**Background**

We mould plastics and build small motors for toy and hobby brands. Several of them want a white, ready-to-fly GPS camera quadcopter for beginners who film outdoors. These owners land hard, change batteries in the field and replace their own propellers.

**Goals**

- 400 mm class: no more than 400 x 400 mm over the turning propellers.
- Standing height up to 190 mm, to suit the carton.
- Flying mass up to 550 g.
- 7 minutes of flight at a mean of 60 W, from a 7.4 V pack.
- Full-throttle lift of at least 1.5 times the weight at 7.4 V.
- At least 40 mm of clear ground under the camera.
- Position hold by satellite. The receiver contains a compass, which must stay 25 mm or more from battery wiring.
- Battery change without tools.
- A propeller must not fit a rotor that turns the other way.

**Constraints**

- Our two-cell pack: 1,300 mAh, 25C, 70 x 35 x 16 mm, 68 g, with an XT30 plug. Its length varies by 2 mm either way, and old packs swell by a tenth in thickness.
- Our 720p camera module: 15 x 6 x 13 mm with an 8.4 mm lens barrel. Our satellite receiver: 16 x 16 x 4.6 mm. Our handset works at 2.4 GHz.
- It must survive a 10 g landing, and a 30 N knock on whatever stands out above or below the body. The battery cover must stay shut under 10 N.
- Outdoor use in dry weather.
- 120,000 a year, at a factory cost of no more than US$45 each with battery.
- Our toolroom builds moulds with two side slides at most. Soldering is done at benches; the final line has none.

---

**What the brief comes down to**

I budget 430 g. The pieces as sized add up to an estimated 484 g, so I size the lift for the heavier figure: 4.75 N, or 1.19 N a rotor in hover. A 10 g landing is 42 N at the budget mass, and I load the belly with 45 N. The other cases are 30 N on the mast and on the camera, 2.8 N of lift at each motor and 10 N on the battery door.

**Sharing 400 mm between spacing and propellers**

Rotor spacing plus propeller diameter can be 400 mm at most. Large propellers hover on less power, but 200 mm ones on a 200 mm spacing would touch tip to tip and sweep over the tail. I take 170 mm propellers on a 230 mm square. Neighbouring discs are then 60 mm apart, and each clears the fuselage in plan by about 7 mm or more.

**A body that is also the frame**

A centre plate with four tubes would need clamps and a separate cover. Two shells that include the arms and motor pods do the whole job, which serves the cost aim. They are ABS, 1.3 mm thick, and meet in a 1 mm lap held by sixteen 2 mm tapping screws. Polycarbonate is tougher but dearer, and 2.8 N a motor doesn't call for it; the landing and knock tests may.

At 120,000 a year the shells are injection moulded. Every opening draws straight up or down, so neither shell needs a slide. Where the mould halves slide shut along the doorways, the edges lean by 3 degrees.

**Landing gear and camera**

Legs under the pods would send every landing through the arms, whose undersides are cut by cooling slots. Two loop skids under the belly, with rails 126 mm apart, keep that load in the fuselage. Pegs take the shear at each leg, and ribs across the belly spread the load to the flanks. Each skid is a ribbed ABS channel with a 1.4 mm wall.

The camera case hangs under the belly, with its underside about 48 mm above the ground. Its neck bears directly on the belly, so a knock straight below it doesn't pull on its two screws. A knock under the lens does: 30 N acts 20 mm ahead of the neck's edge, the screws lie 3.1 mm behind it, and each takes nearly 100 N. From ahead or behind, at the case's lowest point, it is nearly 130 N.

**Keeping the compass away from the current**

Under the roof of the fuselage, the receiver would lie about 13 mm above the highest battery lead. The brief asks for 25 mm. I put it in a mushroom on a raked hollow mast, more than 30 mm above that lead.

A 30 N forward knock acts about 20 mm above the mast's foot, which makes 600 N mm. The stem is 10.6 mm outside and about 8.2 mm inside, with a section modulus near 75 mm³, so it sees about 8 MPa. A third screw under the heel, 25 mm behind the front edge of the foot, takes about 24 N. Pressing down on the mushroom's rear edge, 30 N makes about 14 MPa in the stem; ABS yields near 40 MPa. The mast's mould uses both slides that the toolroom allows. The skid's needs one, for the holes at the tops of its legs, and no other mould has any.

**Driving the propellers**

A brushed motor geared 4:1 would have to run at 41,000 rpm at full throttle, with brushes and gears to wear out. A brushless outrunner drives the propeller directly and suits a maker of motors.

| For each rotor | Needed | Available |
|---|---|---|
| Torque in hover, 6,700 rpm | about 16 mN m | 20 mN m rated |
| Torque at full throttle, 10,300 rpm | 37 mN m | 37 mN m peak |

At 1,500 rpm per volt, the motor's back-EMF at 10,300 rpm is 6.9 V. On a fresh 8.4 V pack, 1.5 V is left over 0.255 ohm, which gives 6 A. At 6.4 mN m per ampere that is 38 mN m, before friction. There is no torque to spare at full throttle.

The stator is 22 mm across, with twelve teeth and twelve sheets of 0.35 mm electrical steel. Fourteen magnets turn round it with a gap of 0.28 mm. Two 683 ball bearings carry a 3 mm shaft. The shaft slides in both, so a spring washer can preload them and the bell comes off once its clip is out.

The aluminium motor base stands on four moulded pillars. M3 screws set at 0.25 N m pull about 420 N each. Their flanges spread this on the ABS at 14 to 15 MPa, against 2.8 N of lift for the whole motor. ABS creeps, so the clamping left after warm running must be measured. The screws have dry locking patches, because liquid locker cracks ABS.

**Propellers that can't be swapped**

Clockwise bells have a dog with two flats, 6 mm apart. Anticlockwise ones have four flats, 6.8 mm apart. Neither propeller goes on the other's dog. Only the bell cap, propeller and nut differ by hand; the rest of the motor is common, which saves cost. Clockwise rotors have left-hand threads, so that run-up never backs a nut off. The nut stops on the metal dog, and the polypropylene hub is squeezed by only 0.04 mm.

**Battery, boards and wiring**

The pack lies behind the centre, to balance the long nose and the camera. Its bay is 37 x 18 mm, which takes a pack swollen to 17.6 mm. A foam pad 10 mm thick, squeezed to 7 mm, takes up the variation in length. The tail door presses the pack forward and shuts with a moulded spring latch.

Four motors at 6.1 A draw 24.4 A. The pack gives 1.3 x 25 = 32.5 A, the XT30 carries 30 A and each arm plug 8 A. The belly switch carries only the gate current of the main transistors.

The control board sits over the battery, and each arm holds its own speed controller. The aerial is a 31 mm wire, a quarter wave at 2.4 GHz. Slots above and below the arms let cooling air through.

I buy the bearings, magnets, clips, screws, connectors and modules. The mouldings, turned motor parts, shafts and laminations are made to drawing.

**Assembly and service**

Each motor is built and soldered to its speed controller at the bench. On the line, the lower shell takes the lights, switch, camera, door and battery tray, then the motors, speed controllers and control board. All leads there are plugged. The upper shell comes down with its mast, and the skids, battery and propellers follow.

For a battery change, the plugs are mated outside the door and tucked in over the tray. A motor is reached by taking off the propellers and lifting the upper shell, and the receiver's lead has slack for this.

**Check against the brief**

- Plan size: 400 x 400 mm as drawn leaves nothing for tolerance; the propellers must be shortened by it.
- Standing height: met, 166 mm.
- Mass: expected to be met at 484 g without propeller guards; to be weighed with them.
- Flight time: 9.6 Wh x 0.8 / 60 W gives 7.7 minutes. To be tested; a mean of 10 A would cut it to about 6 minutes.
- Lift: 11.2 N at 10,300 rpm falls to 8.9 N at the 9,200 rpm expected on 7.4 V, or 1.9 times the weight. To be tested.
- Ground under the camera: met, about 48 mm.
- Compass distance: met, over 30 mm. Position hold is to be tested.
- Battery change without tools: met, by finger latch, pull tab and hand plugs.
- Propeller hand: met by the flats, as each dog is at least 0.5 mm too wide for the other hub.
- Given pack and modules: met; each has its own bay or seat.
- 10 g landing: to be tested, at 47 N if the mass is 484 g, slightly above my 45 N case, which must be raised.
- 30 N knocks: the mast's stem is at about a third of yield on paper, before the notch at its foot. The whole mast, also from the side, the motors, the skids and the camera are to be tested. First the hold of the skids' screws must be worked out, and the camera's neck made longer fore and aft, since its upper screws are a weak place.
- Door under 10 N: the latch should open at about 13 N, an estimate to be tested.
- Dry outdoor use: to be tested, since ABS ages in sunlight. The open slots make it unfit for rain.
- Volume: not shown; cavities and cycle times must be worked out for 120,000 aircraft and 480,000 motors a year, and output tested.
- Shop limits: met, with two slides in the mast's mould, one in the skid's, none elsewhere, and no soldering on the line.
- Cost: not costed, so US$45 stays open until parts, labour and battery are priced. The shells as frame, the common motor parts and the shells' slide-free moulds serve it.

The centre of mass lies an estimated 5 mm behind the rotor centre, so the rear rotors carry about 52% of the weight. In hover they need about 17 mN m each, within the rated 20. 
One hazard I don't accept: the propellers are unguarded, though the pods have sockets for guards, and a beginner's hand can reach the blades. Before release, every aircraft must get guards that stay clear of the blades when bumped, and mass, lift, flight time and landing load must be checked again with them. The model below still lacks these guards.

design.py (build123d, millimetres) builds the pieces and their assembly, and ends with product, the parts list, where each made piece names the folder of its shop programs. Its other words: bodies: what moves as one, the first standing still; joins: how the copies of a body hold; joints: a tree, each at 0 in the pose drawn; after: joints that move first; holds_by: the pair that keeps a setting, or hand, or load; flexible: thin and springy; stops: copies that meet at the end of a range; cables: drawn only; order: each copy with the way it comes from, and how far; show: about six seconds of the product at work; limbs: a latch, tab or flap that bends as part of its piece; yearly: how many are made in a year; spec: the ratings, loads, sizes and flows of such a product; aside: pushed off its place meanwhile; drives: what moves each axis; balances: it walks, flies, swims or balances; tolerances: datums, sizes and fits that matter, by piece. Part 1 of 3:

FILE: design.py
"""Camera quadcopter, 400 mm over the propellers. The nose points to -y; the aircraft's left is +x."""

import functools
import math

from build123d import *


# ---- Layout. Heights on the airframe count from the seam between the shells.
SEAM = 112
ROTOR = 115
FRONT_ARM, REAR_ARM = -31, 57
UP, DOWN = 1, -1
CW, CCW = -1, 1
# name, x, y, heading of the arm, sense of rotation, heading of the blades
ROTORS = [("front left", ROTOR, -ROTOR, FRONT_ARM, CW, 68.5), ("front right", -ROTOR, -ROTOR, 180 - FRONT_ARM, CCW, 101),
          ("rear left", ROTOR, ROTOR, REAR_ARM, CCW, -16), ("rear right", -ROTOR, ROTOR, 180 - REAR_ARM, CW, 19.5)]
ARMS = [Location((x, y, 0), (0, 0, heading)) for _, x, y, heading, _, _ in ROTORS]

# ---- Skin of the shells
WALL = 1.3
DRAFT = 1
CORE_DRAFT = 0.6
SHUT_OFF = 3  # the least lean of an edge along which the mould's halves slide shut
CORNER_R, ROOT_R = WALL / 2, 0.35  # inside corners: between walls, and at the roots of ribs and bosses
LAP, LAP_INSET, LAP_PLAY = 1, 0.55, 0.15  # tongue and rebate round the seam
PAST = LAP + 0.2
NOSE, TAIL, TOP, BELLY = -103, 80, 31, 37
# y, half width at the seam, height of the chine, half width and height where the flank ends, bulge of the flank
HULL = {UP: [(-104, 15.6, 2.5, 11, 10, 0.1), (-95, 19, 2.5, 10.5, 14, 0.1), (-85, 23.5, 2.5, 8.5, 20, 0.3), (-65, 30.5, 3, 7, 28.5, 0.9),
             (-42, 34.5, 4, 7, 33, 1.9), (-18, 36, 5, 7, 34.5, 3), (6, 36, 7, 7, 34.5, 3.6), (30, 35, 9, 7.5, 33.5, 3.2),
             (55, 32.5, 10.5, 8, 31, 1.6), (68, 31, 10.8, 8, 29.5, 1), (81, 29.5, 11, 8, 28, 0.5)],
        DOWN: [(-104, 15.6, 2.5, 13, 12, 0.1), (-95, 19, 2.5, 13.5, 21, 0.2), (-85, 23.5, 2.5, 14, 29, 0.6), (-65, 30.5, 3, 19, 39, 1.6),
               (-42, 34.5, 4, 26.5, 40, 1.6), (-18, 36, 5, 28, 40, 1.4), (6, 36, 7, 28, 40, 1.4), (30, 35, 9, 28, 40, 1.1),
               (55, 32.5, 10.5, 27.5, 40, 0.6), (68, 31, 10.8, 26.6, 40, 0.5), (81, 29.5, 11, 25.5, 40, 0.4)]}
# the side view from nose to tail, as runs of (y, height)
SPINE = {UP: [[(NOSE, 0), (NOSE + 0.1, 1.8)], [(NOSE + 0.1, 1.8), (-87, 14.5), (-65, 24.5), (-42, 29.5), (-18, TOP)], [(-18, TOP), (33, TOP)],
              [(33, TOP), (46, 29.8), (58, 27)], [(58, 27), (TAIL - 0.2, 11.8)], [(TAIL - 0.2, 11.8), (TAIL, 0)]],
         DOWN: [[(NOSE, 0), (NOSE + 0.1, 1.8)], [(NOSE + 0.1, 1.8), (-94, 14.5), (-80, 27), (-67, 34), (-54, BELLY)],
                [(-54, BELLY), (TAIL - 0.7, BELLY)], [(TAIL - 0.7, BELLY), (TAIL, 0)]]}
# both arms of one side, from pod to pod: x, y of the inner edge, x, y of the edge along the waist, crown, keel
WING = [(110, -122, 119, -107, 8.5, 11), (93, -113.5, 102, -98, 9, 11.5), (76, -105.5, 85, -84, 9.3, 13), (58, -98, 69, -69, 10, 16.5),
        (42, -93, 57, -57, 12, 21), (27, -92, 49, -47, 14, 25), (12, -93, 45, -38, 15.5, 28), (4, -64, 43.5, -28, 17, 29),
        (3, -25, 45.5, -17, 17, 29), (6, 10, 51.5, -5, 16.5, 28.5), (20, 37, 60, 8, 14.5, 26), (42, 47.5, 69, 22, 12.5, 22),
        (58, 57, 78.5, 37, 11, 18), (72, 72, 89, 55, 9.5, 14.5), (85, 91, 101, 76, 9, 12), (96, 106, 112, 93, 9, 11.5),
        (107.5, 120, 122.5, 110, 8.5, 11)]
FULLNESS = {UP: 2.2, DOWN: 2.6}
POD_TOP, POD_DEPTH = 10, 19
# height, radius, reach of the point, reach of the heel toward the arm
POD = {UP: [(0, 19, 23, 30), (3, 18.7, 22.5, 28.5), (6, 17.9, 21.3, 25), (8.5, 16.7, 19.2, 20.5), (POD_TOP, 15.7, 17.2, 16.8)],
       DOWN: [(0, 19, 23, 30), (6, 18.7, 22.7, 28.5), (12, 18.3, 22.3, 25.5), (POD_DEPTH, 17.6, 21.6, 18.5)]}
MOTOR_HOLE = 29.2

# ---- Openings in the skin
SLITS = [(52, -84, -36), (53.5, -79, -36), (54, -74, -36), (70, 47, 55), (65.5, 47.5, 55), (61, 48.5, 55)]  # x, y, heading
SLIT_SIZE, SLIT_FLOOR = (23, 1.3), 5.5
# x, y of the first gill, heading of the row, pitch, count, length, width, height of their upper ends
GILLS = [(35, -91.5, -4, 4.4, 4, 13, 2.4, -5.5), (43, -8, 59, 5.3, 7, 14, 2.6, -8)]
SCOOP, SCOOP_Y, SCOOP_FLOOR, SCOOP_R = (17, 19), -50, 25.8, 0.5
SIDE_SCOOP, SIDE_SCOOP_FLOOR = [(13, -55), (22, -51), (22.5, -38.5), (13, -42)], 20.5
BREATHER, BREATHER_AT = 2.2, (6, -20.5)
MAST_PAD, MAST_PAD_Y, MAST_PAD_TOP, MAST_SEAT = (49, 17), 20.5, TOP + 0.7, TOP + 0.1  # the mast's foot sits in a recess of the pad
THUMB_PAD, THUMB_PAD_Y, TAIL_RIM, RELIEF = (16, 11), 54, 4, 0.6  # a pad on the back and a rim round the tail's flanks stand proud by RELIEF

# ---- Screws in plastic
SCREW_D, SCREW_L, LONG_SCREW_L, SCREW_HEAD = 2, 6, 8, 3.8  # the long ones hold the mast's toes and the skids
PILOT, CLEAR, BOSS, WELL, WELL_FLOOR = 1.6, 2.3, 4.5, 4.3, 1.6
PILOT_DEPTH, TIP_ROOM = SCREW_L + 0.3, 0.5
RIB = 1
# x, y and the height at which the two bosses meet, so that each pilot hole runs up to the skin
HULL_SCREWS = [(20, -86, 2), (56, -92, 0), (50, 44, 0), (23.8, 63, 9)]
NECK_SCREW, POINT_SCREW = -25, 18
ARM_RIBS = [(-44, 7), (-57, 8)]  # station along the arm, depth of the rib's edge
KEEL_X, KEEL_END, FRAME_PITCH = 10.3, 70, 3.4  # ribs along and across the belly
FRAMES = {-1: (2, -25), 1: (4, -29)}  # count and top of the ribs over the front and the rear legs; the rear ones pass under the battery
LEAD_IN = 30  # slope of the ramps that guide the battery in

# ---- Motor: outrunner 2204, 12 slots, 14 poles. Heights count from the underside of its base
MOTOR_Z = 7.5
CAN_D, BASE_H = 28, 4
MOUNT_HOLES = [(8, 0), (0, 9.5), (-8, 0), (0, -9.5)]  # the standard 16 x 19 cross, M3
MOUNT_D, MOUNT_SCREW_L, MOUNT_FLANGE, MOUNT_HEAD = 3, 6, (6.9, 0.7), (5.2, 1.65)  # flanged button head, ISO 7380-2
MOUNT_FLOOR, MOUNT_WELL, MOUNT_BOSS, CLIP_ROOM = 2.4, 7.3, 9.5, (7.6, 1.6)
MOUNT_PINS, MOUNT_PIN, MOUNT_PIN_HOLE = [(11.6, 0), (-11.2, -1.6)], (2, 1.5), 2.1  # out of line, so that the base fits only with its wires inboard
BASE_VENT, BASE_VENT_R, SLEEVE_D, SLEEVE_BORE = 6, 9.3, 6.4, 4.8  # the phase wires leave by the inboard vent, in a sleeve
TUBE_D, TUBE_H, TUBE_BORE, STACK_SEAT_D = 9, 12.5, 6, 10.6
SHAFT_D, BEARING_D, BEARING_W, INNER_RING_D = 3, 7, 3, 4.3  # bearing 683
SHAFT_PLAY = 0.01  # the shaft slides in both inner rings, so that the spring washer can lift the bell and preload them
SHAFT_GROUND = SHAFT_D - SHAFT_PLAY
SHIM = 0.5
SPRING_WASHER, SPRING_ROOM = (3.1, 5.2, 0.08, 0.85), 0.5  # bore, diameter, thickness, free height; it takes up 0.3 either way
CLIP_GROOVE, CLIP_D, CLIP_T, GROOVE_W = 2.3, 6, 0.6, 0.65  # E-clip DIN 6799
SHAFT_TAIL, SHAFT_TOP, SHAFT_NOSE = 2.2, 19.5, 1
SHAFT_DRILL, UNREAMED = 2.8, 0.55  # the shaft's nose passes the reamer's end and stops on the hole's flat floor
STACK_Z, SHEET, SHEETS, STACK_KEY = 6.5, 0.35, 12, (0.8, 0.4)  # the notch in the bore lines the sheets up on the bonding arbor
STATOR_D, YOKE_D, STATOR_BORE, TEETH, TOOTH_W, SHOE, SLOT_GAP = 22, 12.4, 9.05, 12, 1.9, 0.8, 1.3
RING_Z, RING_H, RING_BORE, RING_LINE = 4.5, 8, 25.2, (0.6, 0.2)  # the wall under the line carries the magnets' flux
POLES, MAGNET_T, MAGNET_H, MAGNET_ARC, GLUE = 14, 1.3, 5, 25.5, 0.02  # the magnets fill the ring, so they space each other
CAP_Z = RING_Z + RING_H
CAP_SPIGOT, CAP_POCKET, CAP_RIM, CAP_SHOULDER, CAP_TOP = 1.4, 23.2, 0.9, (12, 2.2), 3
CAP_VENTS, CAP_VENT, CAP_VENT_R = 6, 4, 8.5
MAGNET_Z = CAP_Z - CAP_SPIGOT - MAGNET_H  # they stop against the cap's spigot, centred on the stack, so that it doesn't pull the bell down
PROP_SEAT, PROP_FLANGE = 7, (11.3, 1)  # PROP_SEAT and STUD_TOP count from the cap's shoulder
DOG_D, DOG_FLATS = 8, {CW: (10, 6), CCW: (6.8, 6.8)}  # two flats or four: a propeller goes only on a bell of its own hand
STUD_D, STUD_PITCH, STUD_TOP, STUD_RELIEF = 5, 0.8, 23, (3.9, 1.3)  # M5
SHAFT_FIT, BEARING_FIT = 0.02, 0.01  # interference; the bearing seats are N7, each with a shoulder
EDGE = 0.3

# ---- Propeller and nut
PROP_D, HUB_D, HUB_H, HUB_PLAY, BLADE_EDGE = 170, 13.4, 9, 0.1, 0.6
HUB_SQUEEZE = 0.04  # the dog runs through the hub, and the nut tightens on its end, metal on metal: the plastic bears only this, 6 MPa
DOG_TOP = PROP_SEAT + HUB_H - HUB_SQUEEZE
# radius, y and z of the leading edge, y and z of the trailing edge, thickness
BLADE = [(4.5, 3.4, 5.4, -3.4, 3.6, 3), (9, 4.6, 6.4, -7, 1.2, 2.4), (15, 6.2, 7.2, -11, -0.6, 2.1), (23, 7, 7.5, -12.5, -0.4, 1.9),
         (35, 6.6, 7.6, -11.3, 1.3, 1.7), (50, 5.6, 7.6, -8.6, 3.3, 1.4), (65, 4.6, 7.6, -6.2, 4.9, 1.2), (78, 3.9, 7.6, -4.6, 5.9, 1.1),
         (PROP_D / 2 - 0.1, 3.1, 7.5, -3.8, 6.3, 1)]
NUT_FLANGE, NUT_FLATS, NUT_D, NUT_TIP, NUT_H = (11.3, 2), 10, 9.8, 1.9, 12.3  # the flange takes a 10 mm spanner
NUT_DRILL, NUT_THREAD, NUT_DRILLED = 4.2, 8.3, 9.5

# ---- Skid. It is drawn as it lies in its mould: x along the rail, y up the legs, z outward
SKID_X, SKID_Y, SKID_Z, SKID_LEAN = 63, -1, -102, 10
# y, x of the leg's middle, its width, z of its open side, z of its back
LEG = [(0, 57, 9.5, -5, 3.4), (9, 65.5, 11, -5.9, 3.6), (20, 69.5, 9.5, -8.3, 2), (33, 68.5, 9, -12.6, -1.6), (45, 64, 9.5, -18.4, -6.4),
       (55, 57.5, 11, -25.2, -11.8), (65, 50, 13, -33.2, -18.6), (76, 44.5, 13, -44, -28.2)]
SKID_WALL = 1.4
KNUCKLE_X, KNUCKLE_D, KNUCKLE_BACK, KNUCKLE_ROUND, KNUCKLE_EYE = 56, 13.6, 5.8, 1.8, 8
RAIL_Y, RAIL_W, RAIL_BACK = -2.6, 7, 4.2
FOOT_AT, FOOT_D, FOOT_Z = (51.5, -5.5), 6.4, (-8.5, -1)
SKID_SCREW, SKID_END = (17, 46.5), 2.6  # x on the belly, distance from the skid's middle
SKID_PEG_X, SKID_PEG, SKID_PEG_HOLE = 23, (3, 1.6), 3.1  # a peg on the belly locates each leg and takes its shear
SKID_PILOT = LONG_SCREW_L - SKID_END + TIP_ROOM
GATE_PAD = 9  # the lower shell's sprue stands on a dome as high as the pegs

# ---- Mast
MAST_SCREW, MAST_FOOT_R, MAST_FOOT_H, MAST_PLAY = (4, 18), 3.2, 2, 0.15
HEEL_Y, HEEL_FLOOR, HEEL_H = 39.5, 1.6, 8  # a third screw, from inside, holds the heel under the stem
MAST_PILOT, HEEL_PILOT = LONG_SCREW_L - MAST_FOOT_H + TIP_ROOM, SCREW_L - HEEL_FLOOR + TIP_ROOM
SPRUE_Y, SPRUE_D, VESTIGE = 21, 4.4, 0.6  # a pocket under the stem hides the stub of the upper shell's sprue, with room for its scar
STEM_D, STEM_BORE, STEM_RAKE, STEM_Y = 10.6, 8, 45, 26.5
STEM_WAY, STEM_WAY_Y = (8.4, 5.5), 28  # the receiver's plug passes the bore and this slot under it
DISH_Y, DISH_Z, DISH_RIM, MUSHROOM_D, MUSHROOM_TOP = 42, 44, 47.4, 40, 54
SPIGOT_D, SPIGOT_H, BEAD, BEAD_Z = 37, 2, 0.36, 1  # the bead holds by a slope of 45 degrees
GPS_SIZE, GPS_Z = (16, 16, 4.6), 46.4

# ---- Camera
CAMERA_Z, CAMERA_FRONT, CAMERA_BACK, CAMERA_Y = -54, -37, 2, -14
CAMERA = [(-38, 7.2, 7.2, 2), (-31, 8, 7.9, 2), (-24, 10.2, 9, 2.5), (-15, 12, 9.6, 3.2), (-6, 12, 9.6, 3.2), (3, 11.2, 9.2, 3.2)]  # y, half width, half height, fullness
CAMERA_SCREW, CAMERA_NECK, CAMERA_WAY, LENS_D = 7.5, (20, 6.2), (8.6, 3.6), 8.4
CAMERA_COLLAR, CAMERA_SPIGOT, PILOT_PLAY = (10.6, 5.6, 1.2), (3.8, 0.8), 0.2  # the collar enters the belly; the top's bosses enter the bottom's
MODULE_SIZE, MODULE_Y, CARD_HOLDER = (15, 6, 13), -4.9, (12.6, 12, 2.2)  # the holder takes a microSD card from behind

# ---- Battery bay, tray and door
BATTERY_SIZE, BATTERY_Y, BAY_FLOOR, BAY_PLAY = (35, 70, 16), 28, -28.5, 1  # the smooth bay, 37 x 18, takes a pack that has swollen by 10 %
PAD_SIZE, PAD_SQUEEZED = (26, 14, 10), 7  # soft foam: it takes packs from 68 to 72 long
PULL_TAB, PULL_TAB_AT = (8, 35, 0.2), (-7, 60)
BATTERY_END, TRAY_FRONT = BATTERY_Y + BATTERY_SIZE[1] / 2, BATTERY_Y - BATTERY_SIZE[1] / 2 - PAD_SQUEEZED
TRAY_WALL, TRAY_Z, TRAY_ROOF_END, TRAY_RAKE = 1.2, -30, 66, 15  # the walls' ends are raked, so that the mould shuts on a slope
BAY_HALF, BAY_ROOF = BATTERY_SIZE[0] / 2 + BAY_PLAY, BAY_FLOOR + BATTERY_SIZE[2] + 2 * BAY_PLAY
TRAY_SCREWS, TRAY_EAR = [(23.5, 6), (23.5, 55.5)], 1.5
DOORWAY, DOORWAY_TOP, DOOR_PLAY, DOOR_T, DOOR_IN = 38, 7, 0.3, 1.4, 78.2
JAMB_Y, JAMB_SPLAY = TAIL - 0.1, 11  # where the ridge of the lower jambs meets the seam, and the slope of their two facets
HINGE_Y, HINGE_Z, HINGE_PIN, HINGE_END, DOOR_OPEN = 76.4, -31.75, 3, 22.5, 180
SILL_Y = HINGE_Y - (DOOR_IN + DOOR_T - HINGE_Y)  # the open door hangs against this edge of the belly
PUSHER, PUSHER_Z, PUSHER_CELLS = (25, 6), -24, 3  # ribs on the door keep the battery forward, against its pad
CHEEK_T, DOOR_RIB = 1.6, (1.3, 25, 3.4)  # a rib runs up from each cheek: thickness, length, depth
LATCH_W, LATCH_T, LATCH_ROOT, LATCH_GAP, LATCH_DROP, LATCH_BARB, LATCH_TAB = 10, 1.5, 66, 2.5, 1.4, 1.1, 82.5  # the gap is the tab's travel to its stop

# ---- Boards, lights, switch and plugs
BOARD_Y, BOARD_Z, BOARD_T, BOARD_HOLES, BOARD_HOLE = 17, -4.5, 1.2, 30.5, 2.2  # the standard 30.5 square
BOARD_W, BOARD_FRONT, BOARD_BACK = 42, -26, 36
BOARD_EARS = (54, 22)  # they carry the arms' sockets
ARM_SOCKET, ARM_PITCH = (16.6, 5.2), 2.5  # Molex Nano-Fit, 3 pins: x of the pins, y of the middle one
ARM_SOCKET_SIZE, ARM_SOCKET_MOUTH, ARM_PLUG_NOSE, ARM_PLUG_L = (8.5, 8.4, 4.2), 10.4, 6.5, 8
LIGHT_PLUG = (12, 6.5)
CAMERA_PLUG, SWITCH_PLUG, GPS_PLUG, AERIAL_PAD, AERIAL_L = (0, -22.5), (-8.5, -22.5), (10.5, 32), (17.5, -23.5), 31
BALANCE_PLUG, BALANCE_AT = (10, 7.5, 5.7), (-5, 64.5)  # JST XH, three pins at 2.5
PIGTAIL_Y, XT30_Y, XT30_PITCH, XT30_SIZE, XT30_NOSE, XT30_PLUG_L = 23, 57.5, 5, (13, 5.2, 10.2), 6, 9
ESC_AT, ESC_Z, ESC_SIZE, ESC_HOLE = -52, -3, (40, 14, 1), 17
PHASE_PADS = [(10.8, 5.2), (5.2, 5.2), (-0.4, 5.2)]
ESC_POWER, ESC_SIGNAL = [(-17.8, 5), (-17.8, -5)], (-11, 5.5)
LIGHT_AT, LIGHT_Z = -84, [-18.5, -18.5, -14, -14]
LIGHT_LENS, LIGHT_FLANGE, LIGHT_DEPTH, LIGHT_WALL = (16, 7.4), (19, 10.4, 1), 6.2, 1.1
LIGHT_BOARD, LIGHT_PADS = (18, 9, 0.8), [(4.6, 1), (4.6, -1)]
SWITCH_Y, SWITCH_Z, SWITCH_BODY, SWITCH_EARS, SWITCH_HOLES = -53, -29.6, (10.6, 5.7, 5), (19.6, 0.5), 15
SWITCH_LEVER, SWITCH_TRAVEL = (3, 3, 9), 3

RISING = (Align.CENTER, Align.CENTER, Align.MIN)
HANGING = (Align.CENTER, Align.CENTER, Align.MAX)
RIDGE, VALLEY = 1, -1


# ---------------------------------------------------------------- helpers
def both_sides(places):
    return [(side * x, *rest) for x, *rest in places for side in (1, -1)]


def on_arm(arm, along, across=0, z=0):
    return (arm * Pos(along, across, z)).position


def neighbours(rows):
    return [(rows[max(k - 1, 0)], row, rows[min(k + 1, len(rows) - 1)]) for k, row in enumerate(rows)]


def peg(at, start, end, d, draft=CORE_DRAFT):
    """An upright cone of diameter d at the height start, which widens toward the height end."""
    length = abs(end - start)
    return Solid.make_cone(d / 2, d / 2 + length * math.tan(math.radians(draft)), length, Plane((*tuple(at)[:2], start), z_dir=(0, 0, end - start)))


def prism(outline, place, start, end, draft=CORE_DRAFT):
    """An upright prism that has this outline at the height start, and widens toward the height end."""
    length = abs(end - start)
    wide = Face(outline.outer_wire().offset_2d(length * math.tan(math.radians(draft)), kind=Kind.INTERSECTION))
    solid = Solid.extrude_taper(wide if wide.normal_at().Z > 0 else -wide, (0, 0, length), draft)
    return Pos(0, 0, end) * place * (solid.mirror(Plane.XY) if end > start else solid)


def block(place, length, width, start, end, draft=CORE_DRAFT):
    return prism(Face.make_rect(length, width), place, start, end, draft)


def slot(length, width):
    with BuildSketch(mode=Mode.PRIVATE) as outline:
        SlotOverall(length, width)
    return outline.face()


def rounded(length, width, radius):
    with BuildSketch(mode=Mode.PRIVATE) as outline:
        RectangleRounded(length, width, radius)
    return outline.face()


def inset(outline, by):
    """The face that lies so far inside a closed outline, bounded by lines, arcs and splines."""
    edges = outline.offset_2d(-by).edges()
    return Face(Wire([Edge.make_spline([edge @ (k / 12) for k in range(13)]) if edge.geom_type == GeomType.OFFSET else edge for edge in edges]))


def creases(part, sense):
    """The edges at which two faces meet sharply. An inside corner is a VALLEY of the piece, and a RIDGE of the hollow that is cut from it."""
    met, found = {}, ShapeList()
    for face in part.faces():
        for edge in face.edges():
            if edge in met:
                bends = [face.normal_at(edge @ u).get_signed_angle(met[edge].normal_at(edge @ u), edge % u) for u in (0.2, 0.5, 0.8)]
                if max(sense * bend for bend in bends) > 35:
                    found.append(edge)
            met[edge] = face
    return found


def rooted(features, where=lambda edge: True):
    """Cuts bosses or ribs out of the hollow that is being built, and rounds their roots."""
    add(features, mode=Mode.SUBTRACT)
    fillet(edges(Select.NEW).filter_by(where), ROOT_R)


def arch(p, q, crown, base, fullness):
    """A section that stands on the points p and q at the height base. Fullness 2 is an ellipse, 3 is nearly square; the sides lean in for draft."""
    foot, half, rise = (p + q) / 2 + Vector(0, 0, base), (q - p) / 2, Vector(0, 0, crown - base)
    side, top = 0.8 + 0.45 * (fullness - 2), min(0.31 + 0.65 * (fullness - 2), 0.7)
    knee = 1 - 0.035 * side * rise.length / half.length
    handles = [(-1, 0), (-knee, side), (-top, 1.6 - side / 2), (top, 1.6 - side / 2), (knee, side), (1, 0)]
    points = [foot + half * across + rise * up for across, up in handles]
    return Wire([Edge.make_bezier(*points), Edge.make_line(points[-1], points[0])])


# ---------------------------------------------------------------- skin. With a wall, each function gives the room inside
@functools.cache
def fuselage(side, wall):
    sections = []
    for before, (y, half, chine, flank, high, bulge), after in neighbours(HULL[side]):
        t = wall * math.hypot(1, (after[1] - before[1]) / (after[0] - before[0]))
        foot, knee, top = Vector(half - t, -PAST * bool(wall)), Vector(half - t - chine * 0.06, chine), Vector(flank, high)
        out = Vector(top.Y - knee.Y, knee.X - top.X).normalized()
        knee, top = knee - Vector(0, t * (1 - out.X) / out.Y), top - out * t
        left, right = ([Vector(s * p.X, y, side * p.Y) for p in (foot, knee, (knee + top) / 2 + out * bulge, top)] for s in (1, -1))
        sections.append(Wire([Edge.make_line(right[0], left[0]), Edge.make_line(*left[:2]), Edge.make_spline(left[1:], parameters=[0, 1, 2]),
                              Edge.make_line(left[3], right[3]), Edge.make_spline(right[:0:-1], parameters=[0, 1, 2]), Edge.make_line(right[1], right[0])]))
    runs = [[(y, side * z) for y, z in run] for run in SPINE[side]]
    for run, end in ((runs[0], 0), (runs[-1], -1)):
        run[end] = Vector(run[end]) + (Vector(run[end]) - Vector(run[-1 - end])).normalized() * 5
    with BuildPart() as side_view:
        with BuildSketch(Plane.YZ):
            with BuildLine() as spine:
                for run in runs:
                    Spline(*run) if len(run) > 2 else Line(*run)
                Line(runs[-1][-1], runs[0][0])
            add(inset(spine.wire(), wall) if wall else Face(spine.wire()))
        extrude(amount=50, both=True)
    return (Solid.make_loft(sections) & side_view.solid()).solid()


def wing(side, wall):
    sections = []
    for before, row, after in neighbours(WING):
        p, q = Vector(row[:2]), Vector(row[2:4])
        across = (q - p).normalized()
        skew = [max(abs(across.cross((Vector(after[i:i + 2]) - Vector(before[i:i + 2])).normalized()).Z), 0.6) for i in (0, 2)]
        crown = row[4] if side == UP else row[5]
        sections.append(arch(p + across * wall / skew[0], q - across * wall / skew[1], side * (crown - wall), -side * PAST * bool(wall), FULLNESS[side]))
    return Solid.make_loft(sections)


def teardrop(z, radius, point, heel):
    points = []
    for angle in range(0, 361, 15):
        off = min(angle, 360 - angle)
        p = Vector(radius + (point - radius) * max(1 - off / 55, 0) ** 2, 0).rotate(Axis.Z, angle)
        stretch = 1 + (heel / radius - 1) * math.cos(math.radians(off)) ** 2 * (off > 90)
        points.append(Vector(p.X * stretch, p.Y, z))
    return Wire([Edge.make_spline(points, parameters=list(range(len(points))))])


def pod(side, wall):
    rows = POD[side]
    if wall:
        rows = [[row[0], *(row[i] - wall * math.hypot(1, (after[i] - before[i]) / (after[0] - before[0])) for i in (1, 2, 3))] for before, row, after in neighbours(rows)]
        share = wall / (rows[-1][0] - rows[-2][0])
        last = [u + (v - u) * share for u, v in zip(rows[-1], rows[-2])]
        rows = [[-PAST, *rows[0][1:]], *rows[1:-2 if share > 0.5 else -1], last]
    return Solid.make_loft([teardrop(side * z, *sizes) for z, *sizes in rows])


@functools.cache
def skin(side, wall=0.0):
    arms, one_pod = wing(side, wall), pod(side, wall)
    return fuselage(side, wall).fuse(arms, arms.mirror(Plane.YZ), *(arm * one_pod for arm in ARMS)).solid()


def blended_skin(side):
    """The outer skin, rounded where the arms meet the fuselage and the pods."""
    return skin(side).fillet(CORNER_R, creases(skin(side), VALLEY))


def tail_rims(side):
    """A raised band down each flank, at the tail."""
    band = fuselage(side, 0.0) & block(Pos(0, TAIL), 100, 2 * TAIL_RIM - 1, side * (BELLY + 1), -side, DRAFT)
    return [Pos(s * RELIEF, 0) * band.solid() for s in (1, -1)]


def seam_plate(within, high):
    rim = skin(DOWN).faces().filter_by(GeomType.PLANE).sort_by(SortBy.AREA)[-1].outer_wire()
    return Solid.extrude(inset(rim, within), (0, 0, high))


def shell_screws():
    """Each as x, y and the height of its joint."""
    return both_sides(HULL_SCREWS) + [tuple(on_arm(arm, NECK_SCREW)) for arm in ARMS]


def point_boss(arm, d, start, end):
    """A boss in the point of a pod, which runs out into the wall."""
    return prism(slot(d + 8, d), arm * Pos(POINT_SCREW + 4, 0), start, end)


def splay(depth):
    """The lower doorway, so far behind (or ahead of) the ridge of its jambs. The ridge leans across the wall's thickness, and the mould shuts on it."""
    ridge = Plane((0, JAMB_Y, 0), x_dir=(1, 0, 0), z_dir=Vector(0, 0, 1).rotate(Axis.X, -SHUT_OFF))
    narrow, wide = DOORWAY / 2, DOORWAY / 2 + abs(depth) * math.tan(math.radians(JAMB_SPLAY))
    section = Face(Wire.make_polygon([(-narrow, 0), (narrow, 0), (wide, depth), (-wide, depth)]))
    return Solid.extrude(ridge.offset(2 * PAST) * section, ridge.z_dir * -(BELLY + 4 * PAST))


def doorway(side):
    """The notch for the battery door in the tail of one shell; below, it runs out through the belly."""
    if side == UP:
        return block(Pos(0, TAIL), DOORWAY, 6, DOORWAY_TOP, -1, SHUT_OFF)
    return (block(Pos(0, SILL_Y + 5), DOORWAY, 10, -BELLY - 0.5, PAST) & splay(-10)).solid()


# ---------------------------------------------------------------- upper shell
def dished(pocket):
    """A pocket with its floor's edge rounded."""
    return pocket.fillet(SCOOP_R, pocket.faces().sort_by(Axis.Z)[0].edges())


def side_scoops(wall):
    outline = Face(Wire.make_polygon(SIDE_SCOOP))
    outline = outline.fillet_2d(1, outline.vertices())
    scoop = prism(Face(outline.outer_wire().offset_2d(wall)) if wall else outline, Pos(), SIDE_SCOOP_FLOOR - wall, TOP, 2)
    return [scoop, scoop.mirror(Plane.YZ)]


def mast_foot(play=0.0):
    """The outline of the mast's foot, round its three screws."""
    x, toe = MAST_SCREW
    with BuildSketch(mode=Mode.PRIVATE) as foot:
        Polygon((0, toe - 0.15), (x, toe), (0, HEEL_Y), (-x, toe), align=None)
        offset(amount=MAST_FOOT_R + play)
    return foot.face()


@functools.cache
def upper_outside():
    """The outer form of the upper shell, and what is let into it from above."""
    recess = Solid.extrude(Pos(0, 0, MAST_SEAT) * mast_foot(MAST_PLAY), (0, 0, 1)) - peg((0, SPRUE_Y), MAST_PAD_TOP + 1, MAST_SEAT - 1, SPRUE_D - 0.1, 1.8)
    pad = prism(slot(*MAST_PAD), Location((0, MAST_PAD_Y), 90), MAST_PAD_TOP, TOP - 2, 5)
    thumb = Pos(0, 0, RELIEF) * (fuselage(UP, 0.0) & prism(rounded(*THUMB_PAD, 2), Pos(0, THUMB_PAD_Y), TOP, TOP / 2, 3)).solid()
    cuts = [peg(on_arm(arm, 0), POD_TOP - 4, POD_TOP + 1, MOTOR_HOLE) for arm in ARMS]
    cuts += [peg(on_arm(arm, POINT_SCREW), *sizes) for arm in ARMS for sizes in ((WELL_FLOOR, POD_TOP + 1, WELL), (0, WELL_FLOOR + 1, CLEAR))]
    cuts += [prism(slot(*SLIT_SIZE), Location((s * x, y), s * heading), SLIT_FLOOR, 16) for x, y, heading in SLITS for s in (1, -1)]
    cuts += [dished(prism(rounded(*SCOOP, 1.5), Pos(0, SCOOP_Y), SCOOP_FLOOR, TOP, 5)),
             prism(slot(SCOOP[0] - 3, 2), Pos(0, SCOOP_Y + SCOOP[1] / 2 - 1.6), SCOOP_FLOOR - 2, SCOOP_FLOOR + 1)]
    cuts += [*map(dished, side_scoops(0)), *(peg(at, TOP - 2, TOP + 1, BREATHER) for at in both_sides([BREATHER_AT]))]
    cuts += [peg(at, MAST_SEAT - MAST_PILOT, MAST_SEAT + 1, PILOT) for at in both_sides([MAST_SCREW])]
    cuts += [prism(slot(*STEM_WAY), Location((0, STEM_WAY_Y), 90), TOP - 2, MAST_SEAT + 1), peg((0, HEEL_Y), MAST_SEAT - HEEL_FLOOR - 0.5, MAST_SEAT + 1, CLEAR)]
    return blended_skin(UP).fuse(pad - recess, thumb, *tail_rims(UP)), cuts


@functools.cache
def upper_room():
    """The hollow of the upper shell, round its bosses and ribs."""
    with BuildPart() as room:
        add(skin(UP, WALL))
        fillet(creases(room.part, RIDGE).filter_by_position(Axis.Y, THUMB_PAD_Y, TAIL).filter_by_position(Axis.Z, 0, TOP), CORNER_R)
        rooted([point_boss(arm, WELL + 2.2, LAP / 2, POD_TOP) for arm in ARMS], lambda edge: edge.center().Z > PAST)
        add(seam_plate(LAP_INSET, LAP + LAP_PLAY))
        rooted([peg(at, joint, TOP, BOSS) for *at, joint in shell_screws()])
        add([peg(on_arm(arm, POINT_SCREW), 0, WELL_FLOOR, BOSS + 0.5) for arm in ARMS], mode=Mode.SUBTRACT)
        rooted([peg(at, MAST_SEAT - MAST_PILOT - WALL, TOP, BOSS) for at in both_sides([MAST_SCREW])]
               + [block(Pos(s * MAST_SCREW[0], STEM_Y), RIB, 32, TOP - 5, TOP) for s in (1, -1)])  # the ribs spread a knock on the mast
        add(peg((0, HEEL_Y), MAST_SEAT - HEEL_FLOOR, TOP - 3, WELL))
        rooted([prism(rounded(SCOOP[0] + 2 * WALL, SCOOP[1] + 2 * WALL, 2.8), Pos(0, SCOOP_Y), SCOOP_FLOOR - WALL, TOP, 5), *side_scoops(WALL)])
        add([peg(at, joint + PILOT_DEPTH, joint - 0.5, PILOT) for *at, joint in shell_screws()])
        add(doorway(UP))
        # the door shuts against these two ribs
        for x in (-12, 12):
            add([block(Pos(x, DOOR_IN - 1.53), 1.2, 3, DOORWAY_TOP - 3, TOP / 2, 0.5), block(Pos(x, DOOR_IN), 1.1, 2, DOORWAY_TOP + 0.5, TOP / 2, 0.5)], mode=Mode.SUBTRACT)
    return room.part


@functools.cache
def make_upper_shell():
    outside, cuts = upper_outside()
    room = upper_room()
    with BuildPart() as shell:
        add(outside)
        add(room, mode=Mode.SUBTRACT)
        add(cuts, mode=Mode.SUBTRACT)
    return shell.part


# ---------------------------------------------------------------- lower shell
def motor_screws():
    return [on_arm(arm, *hole) for arm in ARMS for hole in MOUNT_HOLES]


def over_legs(x):
    return both_sides([(x, SKID_Y + end * SKID_SCREW[1]) for end in (1, -1)])


def frames(end):
    """The y of each rib across the belly, over the front (-1) or the rear (1) legs."""
    count = FRAMES[end][0]
    return [SKID_Y + end * SKID_SCREW[1] + (k - (count - 1) / 2) * FRAME_PITCH for k in range(count)]


def ramp(plane, at, rise, width):
    """A wedge to cut a lead-in: on this plane it starts at the point at, and climbs along x at LEAD_IN until it has gone rise along y."""
    run = abs(rise) / math.tan(math.radians(LEAD_IN))
    corners = [Vector(at) + step for step in ((0, 0), (run, rise), (run, -rise), (0, -rise))]
    return Solid.extrude(Face(Wire.make_polygon([plane.offset(-width / 2).from_local_coords(p) for p in corners])), plane.z_dir * width)


@functools.cache
def lower_outside():
    """The outer form of the lower shell, with the pegs for the skids and the dome for the sprue."""
    d, high = SKID_PEG
    with BuildPart() as pin:
        turned((0, -high), (d / 2 - EDGE, -high), (d / 2, EDGE - high), (d / 2, 0.5), (0, 0.5))
    dome = peg((0, 0), -BELLY - high, 0.5 - BELLY, GATE_PAD, 45)
    return blended_skin(DOWN).fuse(dome, *(Pos(*at, -BELLY) * pin.part for at in over_legs(SKID_PEG_X)), *tail_rims(DOWN))


@functools.cache
def lower_cuts():
    """What is let into the lower shell from below."""
    below, cuts = -BELLY - 1, []
    for *at, joint in shell_screws():
        cuts += [peg(at, joint - WELL_FLOOR, below, WELL), peg(at, joint, joint - WELL_FLOOR - 1, CLEAR)]
    for at in motor_screws():
        cuts += [peg(at, MOTOR_Z - MOUNT_FLOOR, -POD_DEPTH - 1, MOUNT_WELL), peg(at, MOTOR_Z, MOTOR_Z - MOUNT_FLOOR - 1, MOUNT_D + 0.3)]
    for arm, seat in zip(ARMS, LIGHT_Z):
        cuts.append(peg(on_arm(arm, POINT_SCREW), -PILOT_DEPTH - 1, -POD_DEPTH - 1, 2.4))  # socket for a propeller guard
        cuts.append(prism(slot(LIGHT_LENS[0] + 0.3, LIGHT_LENS[1] + 0.3), arm * Pos(LIGHT_AT, 0), seat + 0.5, below))
    for x, y, heading, pitch, count, length, width, top in GILLS:
        row = [prism(rounded(width, length, 0.6), Location((x, y), heading) * Pos(k * pitch, 0), top, below, DRAFT) for k in range(count)]
        cuts += row + [gill.mirror(Plane.YZ) for gill in row]
    cuts += [peg(at, -BELLY + SKID_PILOT, below, PILOT) for at in over_legs(SKID_SCREW[0])]
    cuts += [peg((x, CAMERA_Y), -BELLY + WALL + 0.5, below, CLEAR) for x in (-CAMERA_SCREW, CAMERA_SCREW)]
    cuts.append(prism(slot(CAMERA_COLLAR[0] + PILOT_PLAY, CAMERA_COLLAR[1] + PILOT_PLAY), Pos(0, CAMERA_Y), -BELLY + WALL + 0.5, below))
    cuts.append(block(Pos(0, SWITCH_Y), SWITCH_LEVER[0] + SWITCH_TRAVEL + 1, SWITCH_LEVER[1] + 1, -BELLY + WALL + 0.5, below))
    return [*cuts, splay(2)]


def below_seam(edge):
    return edge.center().Z < -0.05


def belly_ribs():
    """Two keels carry the camera and the battery; they are notched for the tray's front wall, and run into the frames that tie the skids' bosses to the flanks."""
    floor = -BELLY
    keel = block(Pos(0, (frames(-1)[-1] + KEEL_END) / 2), RIB, KEEL_END - frames(-1)[-1] + 0.4, BAY_FLOOR, floor)
    keel -= [block(Pos(0, TRAY_FRONT - TRAY_WALL / 2), 4, TRAY_WALL + 1.2, TRAY_Z - 0.4, BAY_FLOOR + 1), ramp(Plane.YZ, (KEEL_END - 4.6, BAY_FLOOR), -3, 4)]
    ribs = [Pos(x, 0) * keel for x in (-KEEL_X, KEEL_X)]
    ribs += [block(Pos(at), BOSS - 0.5, FRAME_PITCH, floor + SKID_PILOT + 0.9, floor) for at in over_legs(SKID_SCREW[0])]
    for end, (count, top) in FRAMES.items():
        ribs += [block(Pos(0, y), 80, RIB, top, floor) for y in frames(end)]
        ribs += [block(Pos(x, SKID_Y + end * SKID_SCREW[1]), RIB, (count - 1) * FRAME_PITCH, top - 0.5, floor) for x in (-SKID_PEG_X, SKID_PEG_X)]
    return ribs


@functools.cache
def lower_room():
    """The hollow of the lower shell, round its bosses and ribs."""
    floor = -BELLY
    posts = [(at, TRAY_Z) for at in both_sides(TRAY_SCREWS)] + [((s * SWITCH_HOLES / 2, SWITCH_Y), SWITCH_Z) for s in (1, -1)]
    posts += [(on_arm(arm, ESC_AT + s * ESC_HOLE), ESC_Z) for arm in ARMS for s in (1, -1)]
    bosses = {tuple(at): peg(at, joint, floor, WELL + 2.2) for *at, joint in shell_screws()}
    tail_bosses = [bosses.pop((x, y)) for x, y, _ in both_sides(HULL_SCREWS[-1:])]
    with BuildPart() as room:
        add(skin(DOWN, WALL))
        add([point_boss(arm, BOSS, 0, -POD_DEPTH) for arm in ARMS] + tail_bosses, mode=Mode.SUBTRACT)  # these stand in a corner, and are rounded with it
        fillet(creases(room.part, RIDGE).filter_by(below_seam), CORNER_R)
        add(belly_ribs(), mode=Mode.SUBTRACT)
        for s in (1, -1):  # a saddle for each of the door's pins, and a rib that ties it to the flank
            add([block(Pos(s * (DOORWAY / 2 + 1), HINGE_Y), 1.6, 7, TRAY_Z, floor), block(Pos(s * (DOORWAY / 2 + 5.5), HINGE_Y - 2.15), 9.4, 0.9, TRAY_Z - 0.5, floor)], mode=Mode.SUBTRACT)
        fillet(creases(room.part, RIDGE).filter_by(below_seam), ROOT_R)
        rooted([peg(at, top, floor, BOSS) for at, top in posts] + list(bosses.values()), below_seam)
        rooted([prism(slot(*LIGHT_FLANGE[:2]), arm * Pos(LIGHT_AT, 0), seat, floor) for arm, seat in zip(ARMS, LIGHT_Z)])
        rooted([block(arm * Pos(along, 0), RIB, 40, -depth, -POD_DEPTH - 3) for arm in ARMS for along, depth in ARM_RIBS])
        add(peg((0, 0), floor - SKID_PEG[1] + WALL, floor + WALL + 0.2, GATE_PAD - 1, 45))
        add(block(Pos(0, HINGE_Y), 2 * HINGE_END + 0.6, HINGE_PIN + 0.25, HINGE_Z - HINGE_PIN / 2 - 0.1, TRAY_Z + 1))
        add([peg(at, top - SCREW_L, top + 0.5, PILOT) for at, top in posts])
        add([peg(on_arm(arm, POINT_SCREW), -PILOT_DEPTH + 0.5, 0.5, PILOT) for arm in ARMS])
        add(doorway(DOWN))
    return room.part


@functools.cache
def motor_tower():
    """Four hollow pillars, tied by ribs, on which a motor stands. Two pins locate it. Its sole lies in the floor of the pod."""
    floor, (room, deep), (pin, high) = WALL - POD_DEPTH, CLIP_ROOM, MOUNT_PIN
    foot = floor - WALL / 2
    with BuildPart() as tower:
        add(peg((0, 0), floor, foot, CAN_D + 2.2))
        add([peg(hole, MOTOR_Z, foot, MOUNT_BOSS) for hole in MOUNT_HOLES])
        for a, b in zip(MOUNT_HOLES, MOUNT_HOLES[1:] + MOUNT_HOLES[:1]):
            a, b = Vector(a), Vector(b)
            add(block(Plane((a + b) / 2, x_dir=b - a, z_dir=(0, 0, 1)).location, (b - a).length, RIB, -4, foot))
        fillet(creases(tower.part, VALLEY), ROOT_R)
        add(peg((0, 0), MOTOR_Z - deep, MOTOR_Z + 1, room), mode=Mode.SUBTRACT)
        add([peg(at, MOTOR_Z + high, MOTOR_Z, pin - 0.4, 7.5) for at in MOUNT_PINS])
    return tower.part


def lower_risers():
    """What stands up through the seam: the motors' towers, and the bosses that meet the upper shell's high up."""
    return [arm * motor_tower() for arm in ARMS] + [peg(at, joint, LAP / 2, WELL + 2.2) for *at, joint in shell_screws() if joint]


@functools.cache
def make_lower_shell():
    outside, tongue, room, risers, cuts = lower_outside(), seam_plate(LAP_INSET + LAP_PLAY, LAP), lower_room(), lower_risers(), lower_cuts()
    with BuildPart() as shell:
        add([outside, tongue])
        add(room, mode=Mode.SUBTRACT)
        add(risers)
        add(cuts, mode=Mode.SUBTRACT)
    return shell.part


# ---------------------------------------------------------------- battery tray and door
def board_screws():
    return both_sides([(BOARD_HOLES / 2, BOARD_Y + end * BOARD_HOLES / 2) for end in (1, -1)])


@functools.cache
def tray_room():
    """The smooth bay. The end of its roof is bevelled, and its walls are notched over the rear frames."""
    bevel, ribs = TRAY_WALL - 0.3, frames(1)
    with BuildPart() as room:
        add(block(Pos(0, TRAY_FRONT + 48), 2 * BAY_HALF, 96, BAY_ROOF, TRAY_Z - 1))
        fillet(room.edges().filter_by_position(Axis.Z, TRAY_Z, BAY_ROOF + 1), CORNER_R)
        add(ramp(Plane.YZ, (TRAY_ROOF_END + 0.2 - bevel / math.tan(math.radians(LEAD_IN)), BAY_ROOF - 0.1), bevel + 0.1, 2 * (BAY_HALF - CORNER_R) - 0.2))
        add(block(Pos(0, (ribs[0] + ribs[-1]) / 2), 2 * BAY_HALF + 6, ribs[-1] - ribs[0] + RIB + 1, FRAMES[1][1] + 0.3, TRAY_Z - 1))
        add([prism(slot(14, 5), Pos(0, y), BAY_ROOF + 3, BAY_ROOF - 0.5) for y in range(0, 58, 9)])
    return room.part


@functools.cache
def tray_outside():
    """The walls run on past the roof as a funnel."""
    half, roof, front, bevel = BAY_HALF + TRAY_WALL, BAY_ROOF + TRAY_WALL, TRAY_FRONT - TRAY_WALL, TRAY_WALL - 0.5
    run, end = (bevel + 0.2) / math.tan(math.radians(LEAD_IN)), Plane((0, TRAY_ROOF_END, roof), x_dir=(1, 0, 0), z_dir=Vector(0, 0, 1).rotate(Axis.X, TRAY_RAKE))
    with BuildPart() as outside:
        add(block(Pos(0, (front + TAIL) / 2), 2 * half, TAIL - front, roof, TRAY_Z))
        fillet(outside.edges().filter_by_position(Axis.Z, TRAY_Z + 1, roof + 1), TRAY_WALL + 0.5)
        with BuildSketch(end):
            Polygon((BAY_HALF - 0.2, 0), (BAY_HALF + bevel, run), (2 * half, run), (2 * half, half), (-2 * half, half), (-2 * half, run), (-BAY_HALF - bevel, run), (0.2 - BAY_HALF, 0), align=None)
        extrude(amount=2 * half, both=True, mode=Mode.SUBTRACT)
        add([prism(slot(2 * x + 5.4, 5.4), Pos(0, y), TRAY_Z + TRAY_EAR, TRAY_Z) for x, y in TRAY_SCREWS])
        add([peg(at, BOARD_Z, roof - 0.5, BOSS - 0.2) for at in board_screws()])
        add([block(Pos(s * (HINGE_END - 1.4), HINGE_Y - 3.8), 3.6, 10, TRAY_Z + TRAY_EAR, TRAY_Z) for s in (1, -1)])  # fingers over the door's pins
        fillet(creases(outside.part, VALLEY).filter_by(lambda edge: edge.center().Y < TRAY_ROOF_END - 1 or abs(edge.center().X) > half + 0.1), ROOT_R)
        add([peg(at, BAY_ROOF, BOARD_Z + 1, PILOT) for at in board_screws()], mode=Mode.SUBTRACT)
        add([peg(at, TRAY_Z, TRAY_Z + 2, CLEAR) for at in both_sides(TRAY_SCREWS)], mode=Mode.SUBTRACT)
    return outside.part


def make_battery_tray():
    outside, room = tray_outside(), tray_room()
    with BuildPart() as tray:
        add(outside)
        add(room, mode=Mode.SUBTRACT)
    return tray.part


DOOR_FACE = DOOR_IN - HINGE_Y
DOOR_TOP = DOORWAY_TOP - DOOR_PLAY - HINGE_Z
LATCH_LOW = DOOR_TOP - 2 * LATCH_T - LATCH_GAP
LATCH_BACK = LATCH_ROOT - HINGE_Y
LATCH_CATCH = TAIL - WALL - 0.3 - HINGE_Y


def latch_profile():
    """The U-shaped spring of the door, with its barb and finger tab. Its upper arm drops toward the bend, which swings out under the lintel."""
    tab, lean, bend = LATCH_TAB - HINGE_Y, 0.15, DOOR_TOP - LATCH_DROP
    return [(DOOR_FACE, LATCH_LOW), (LATCH_BACK + 0.6, LATCH_LOW + lean), (LATCH_BACK, LATCH_LOW + 0.7), (LATCH_BACK, bend - 0.6), (LATCH_BACK + 0.6, bend),
            (LATCH_CATCH - 2.6, DOOR_TOP), (LATCH_CATCH - lean - 0.4, DOOR_TOP + DOOR_PLAY + LATCH_BARB), (LATCH_CATCH - lean, DOOR_TOP + DOOR_PLAY + LATCH_BARB),
            (LATCH_CATCH, DOOR_TOP), (tab, DOOR_TOP - 0.05), (tab, DOOR_TOP - LATCH_T), (LATCH_CATCH - 2.6, DOOR_TOP - LATCH_T - 0.1), (LATCH_BACK + LATCH_T, bend - LATCH_T),
            (LATCH_BACK + LATCH_T, LATCH_LOW + LATCH_T + lean), (DOOR_FACE + DOOR_T, LATCH_LOW + LATCH_T), (DOOR_FACE + DOOR_T, LATCH_LOW)]


def latch_plan():
    """The spring seen from above: it is widest at the door's inner face, and the mould shuts along its flanks."""
    reach = 15
    wide, narrow = LATCH_W / 2, LATCH_W / 2 - reach * math.tan(math.radians(SHUT_OFF))
    flank = [(narrow, DOOR_FACE - reach), (wide, DOOR_FACE), (narrow, DOOR_FACE + reach)]
    return Solid.extrude(Face(Wire.make_polygon(flank + [(-x, y) for x, y in flank[::-1]])), (0, 0, DOOR_TOP + 2))


def door_ribs():
    """What stands on the door's inner face: the open box that pushes the battery, and a rib along each edge."""
    (wide, high), reach, (thick, long, deep) = PUSHER, DOOR_IN - BATTERY_END, DOOR_RIB
    pitch, half = (wide - RIB) / PUSHER_CELLS, DOORWAY / 2 - DOOR_PLAY
    cell = rounded(pitch - RIB - 0.3, high - 2 * RIB - 0.3, CORNER_R)
    with BuildPart() as ribs:
        add(prism(rounded(wide, high, CORNER_R + RIB), Pos(0, PUSHER_Z - HINGE_Z), reach, -0.1))
        add([prism(cell, Pos((k - (PUSHER_CELLS - 1) / 2) * pitch, PUSHER_Z - HINGE_Z), -0.2, reach + 0.1) for k in range(PUSHER_CELLS)], mode=Mode.SUBTRACT)
        add([block(Pos(at), thick, long, deep, -0.1) for at in both_sides([(half - CHEEK_T / 2, long / 2 + 0.5)])])
        Box(2 * DOORWAY, 2 * DOOR_TOP, DOOR_T / 2, align=HANGING)
        fillet(creases(ribs.part, VALLEY), ROOT_R)
        Box(2 * half, long + 2, 2 * reach + 2, align=(Align.CENTER, Align.MIN, Align.CENTER), mode=Mode.INTERSECT)
    return Plane.XZ.offset(-DOOR_FACE).location * ribs.part

def make_battery_door():
    """The origin lies on the hinge."""
    half, outer, ribs = DOORWAY / 2 - DOOR_PLAY, DOOR_FACE + DOOR_T, door_ribs()
    with BuildPart() as door:
        with BuildSketch(Plane.YZ):
            with BuildLine():
                Polyline((DOOR_FACE, 0), (DOOR_FACE, DOOR_TOP), (outer, DOOR_TOP), (outer, 0))
                RadiusArc((outer, 0), (0, -outer), outer)
                Line((0, -outer), (0, -DOOR_FACE))
                RadiusArc((0, -DOOR_FACE), (DOOR_FACE, 0), -DOOR_FACE)
            make_face()
        extrude(amount=half, both=True)
        add(ribs)
        with Locations((0, 0, LATCH_LOW + LATCH_T)):
            Box(LATCH_W + 2.4, 10, 10, align=RISING, mode=Mode.SUBTRACT)
        with BuildPart():
            with BuildSketch(Plane.YZ) as spring:
                Polygon(*latch_profile(), align=None)
                fillet(spring.vertices().filter_by(lambda corner: abs(corner.X - LATCH_BACK - LATCH_T) < 0.01), 0.45)
            extrude(amount=LATCH_W, both=True)
            add(latch_plan(), mode=Mode.INTERSECT)
        fillet(creases(door.part, VALLEY).filter_by(Axis.X).filter_by_position(Axis.Z, LATCH_LOW - 0.1, LATCH_LOW + 0.1), CORNER_R)
        for side in (1, -1):
            with BuildSketch(Plane.YZ.offset(side * half)):
                Circle(DOOR_FACE + 0.2)
                Rectangle(outer - 0.5, DOOR_FACE + 0.2, align=(Align.MIN, Align.MIN))
            extrude(amount=-side * CHEEK_T)
        Cylinder(HINGE_PIN / 2, 2 * HINGE_END, rotation=(0, 90, 0))
        Cylinder(HINGE_PIN / 2 + 0.1, 2 * (half - CHEEK_T), rotation=(0, 90, 0), mode=Mode.SUBTRACT)
    return door.part


def make_foam_pad():
    with BuildPart() as pad:
        with BuildSketch():
            RectangleRounded(*PAD_SIZE[:2], 2)
        extrude(amount=PAD_SIZE[2])
    return pad.part


def make_pull_tab():
    """A strip of tape on the pack's top, whose free end reaches the door."""
    with BuildPart() as tab:
        with BuildSketch():
            RectangleRounded(*PULL_TAB[:2], 3)
        extrude(amount=PULL_TAB[2])
    return tab.part


# ---------------------------------------------------------------- mast
STEM = Plane((0, STEM_Y, MAST_SEAT), x_dir=(1, 0, 0), z_dir=(0, math.sin(math.radians(STEM_RAKE)), math.cos(math.radians(STEM_RAKE))))
DISH = Plane((0, DISH_Y, 0), x_dir=(1, 0, 0), z_dir=(0, -1, 0))
SPIGOT_TOP = DISH_RIM + SPIGOT_H


@functools.cache
def mast_outside():
    r, x, bead, foot = SPIGOT_D / 2, MAST_SCREW[0], DISH_RIM + BEAD_Z, mast_foot()
    with BuildPart() as outside:
        with BuildSketch(STEM.offset(-STEM_D)):
            Circle(STEM_D / 2)
        extrude(amount=4 * STEM_D)
        split(bisect_by=Plane.XY.offset(MAST_SEAT), keep=Keep.TOP)
        split(bisect_by=Plane.XY.offset(DISH_Z + 1), keep=Keep.BOTTOM)
        with BuildPart():  # the foot, crowned for draft
            with BuildSketch(Plane.XY.offset(MAST_SEAT)):
                add(foot)
            extrude(amount=2 * MAST_FOOT_H)
            with BuildSketch(Plane.XZ):
                ridge, eaves = (MAST_SEAT + MAST_FOOT_H + (x - out) * math.tan(math.radians(CORE_DRAFT)) for out in (0, 10))
                Polygon((-10, MAST_SEAT), (10, MAST_SEAT), (10, eaves), (0, ridge), (-10, eaves), align=None)
            extrude(amount=-HEEL_Y - 2 * MAST_FOOT_R, mode=Mode.INTERSECT)
        with Locations((0, HEEL_Y, MAST_SEAT)):
            Cylinder(BOSS / 2, HEEL_H, align=RISING)
            Box(WALL, HEEL_H, HEEL_H / 2, align=(Align.CENTER, Align.MAX, Align.MIN))
        with BuildSketch(DISH):
            with BuildLine():
                ThreePointArc((0, DISH_Z), (10, DISH_Z + 0.6), (MUSHROOM_D / 2 - 0.6, DISH_RIM - 0.9))
                Polyline((MUSHROOM_D / 2 - 0.6, DISH_RIM - 0.9), (MUSHROOM_D / 2, DISH_RIM - 0.15), (r + 0.6, DISH_RIM), (r, DISH_RIM), (r, bead - BEAD),
                         (r + BEAD, bead), (r + BEAD, bead + 0.4), (r - 0.1, SPIGOT_TOP), (0, SPIGOT_TOP), (0, DISH_Z))
            make_face()
        revolve(axis=Axis((0, DISH_Y, 0), (0, 0, 1)))
    return outside.part


@functools.cache
def mast_cores():
    """The hollow of the dish with its ledge for the receiver, the bore of the stem and a relief in the sole. All draw along the stem."""
    with BuildPart() as dish:
        with BuildSketch(DISH):
            Polygon((0, GPS_Z - 0.4), (7, GPS_Z - 0.4), (7.8, GPS_Z), (12.5, GPS_Z), (14.6, GPS_Z + 0.4), (SPIGOT_D / 2 - 0.8, SPIGOT_TOP), (0, SPIGOT_TOP), align=None)
        revolve(axis=Axis((0, DISH_Y, 0), (0, 0, 1)))
    stub = MAST_PAD_TOP - MAST_SEAT + VESTIGE
    with BuildPart() as relief:
        for height, shift, play in ((0, -stub / 2, 0.4), (stub, stub / 2, 0.2)):
            with BuildSketch(Plane.XY.offset(MAST_SEAT + height)), Locations((0, SPRUE_Y + shift)):
                SlotOverall(SPRUE_D + play + stub, SPRUE_D + play, rotation=90)
        loft()
    return dish.part, Solid.make_cone(STEM_BORE / 2 + 0.15, STEM_BORE / 2 - 0.15, 31.5, STEM.offset(-5.5)), relief.part


def make_mast():
    outside, cores = mast_outside(), mast_cores()
    with BuildPart() as mast:
        add(outside)
        add(cores, mode=Mode.SUBTRACT)
        with BuildSketch(Plane.XY.offset(MAST_SEAT)), Locations(*both_sides([MAST_SCREW])):
            Circle(CLEAR / 2)
        extrude(amount=2 * MAST_FOOT_H, mode=Mode.SUBTRACT)
        with Locations((0, HEEL_Y, MAST_SEAT)):
            Cylinder(PILOT / 2, HEEL_PILOT, align=RISING, mode=Mode.SUBTRACT)
    return mast.part


@functools.cache
def cap_form(inside):
    """The dome of the mushroom, or the hollow under it with the groove for the dish's bead. The origin lies in its rim."""
    r, top, bore = MUSHROOM_D / 2, MUSHROOM_TOP - DISH_RIM, SPIGOT_D / 2 + 0.05
    with BuildPart() as form:
        with BuildSketch(Plane.XZ):
            with BuildLine():
                if inside:
                    Polyline((0, top - WALL), (0, 0), (bore + 0.2, 0), (bore, 0.3), (bore, BEAD_Z - BEAD + 0.03), (bore + BEAD, BEAD_Z + 0.03), (bore + BEAD, BEAD_Z + 0.45), (bore - 0.4, SPIGOT_H + 0.4))
                    Bezier((bore - 0.4, SPIGOT_H + 0.4), (bore - 2.5, top - WALL - 1), (9, top - WALL), (0, top - WALL))
                else:
                    Polyline((0, top), (0, 0), (r, 0), (r - 0.1, SPIGOT_H - 0.6))
                    Bezier((r - 0.1, SPIGOT_H - 0.6), (r - 0.4, top - 1.5), (11, top), (0, top))
            make_face()
        revolve(axis=Axis.Z)
    return form.part


def make_mast_cap():
    dome, hollow = cap_form(False), cap_form(True)
    with BuildPart() as cap:
        add(dome)
        add(hollow, mode=Mode.SUBTRACT)
    return cap.part


# ---------------------------------------------------------------- camera case. Its origin lies on the lens's axis, at the height of its seam
CAMERA_SCREWS = both_sides([(CAMERA_SCREW, CAMERA_Y)])


def camera_form(side, wall):
    body = Solid.make_loft([arch(Vector(wall - half, y), Vector(half - wall, y), high - wall, -0.5 * bool(wall), full) for y, half, high, full in CAMERA])
    form = (body & block(Pos(0, (CAMERA_FRONT + CAMERA_BACK) / 2), 40, CAMERA_BACK - CAMERA_FRONT - 2 * wall - 0.4, 11, -1, DRAFT)).solid()
    return form if side == UP else form.mirror(Plane.XY)


@functools.cache
def camera_half(side):
    """The outer form of one half, its hollow, and what is let into it from outside."""
    neck, depth, (spigot, sunk) = -BELLY - CAMERA_Z, 12 * side, CAMERA_SPIGOT
    spigots = [peg(at, -sunk, 0.5, spigot) for at in CAMERA_SCREWS]
    with BuildPart() as room:
        add(camera_form(side, WALL))
        add([prism(slot(12, BOSS if side == UP else WELL + 2.2), Pos(x + math.copysign(6 - (BOSS if side == UP else WELL + 2.2) / 2, x), y), 0, depth) for x, y in CAMERA_SCREWS], mode=Mode.SUBTRACT)
        for x in (-8, 8):  # stepped ribs hold the module
            add(block(Pos(x, MODULE_Y), 10, RIB, side * (MODULE_SIZE[2] / 2 + 0.05), depth), mode=Mode.SUBTRACT)
        for end in (1, -1):
            add([block(Pos(x, MODULE_Y + end * (MODULE_SIZE[1] / 2 + 0.6)), 10, RIB, side * (LENS_D / 2 + 0.6), depth) for x in (-8, 8)], mode=Mode.SUBTRACT)
        add(Solid.make_cylinder(LENS_D / 2 + 0.1, 4, Plane.XZ.offset(-CAMERA_FRONT - 3)) & Solid.make_box(20, 20, 10, Plane((-10, CAMERA_FRONT - 10, -0.5 if side == UP else -9.5))))
        add(block(Pos(0, CAMERA_BACK), CARD_HOLDER[0] + 0.3, 4, side * (CARD_HOLDER[2] / 2 + 0.15), -side * 0.5))
        if side == UP:
            add(spigots, mode=Mode.SUBTRACT)
            add([peg(at, PILOT_DEPTH - sunk, -sunk - 0.5, PILOT) for at in CAMERA_SCREWS])
        else:
            add([peg(at, -sunk, 0.5, spigot + PILOT_PLAY) for at in CAMERA_SCREWS])
    if side == UP:
        collar = prism(slot(*CAMERA_COLLAR[:2]), Pos(0, CAMERA_Y), neck + CAMERA_COLLAR[2], neck - 0.5)
        outside = camera_form(UP, 0).fuse(prism(slot(*CAMERA_NECK), Pos(0, CAMERA_Y), neck, 5, DRAFT), collar, *spigots)
        cuts = [peg(at, neck - PILOT_DEPTH - 3, neck + 1, PILOT) for at in CAMERA_SCREWS] + [prism(slot(*CAMERA_WAY), Pos(0, CAMERA_Y), 6, neck + 2, 0.5)]
    else:
        outside = camera_form(DOWN, 0)
        cuts = [peg(at, *sizes) for at in CAMERA_SCREWS for sizes in ((-sunk - WELL_FLOOR, depth, WELL), (-sunk, -sunk - WELL_FLOOR - 1, CLEAR))]
    return outside, room.part, cuts


def camera_case(side):
    outside, room, cuts = camera_half(side)
    with BuildPart() as half:
        add(outside)
        add(room, mode=Mode.SUBTRACT)
        add(cuts, mode=Mode.SUBTRACT)
    return half.part


def make_camera_top():
    return camera_case(UP)


def make_camera_bottom():
    return camera_case(DOWN)
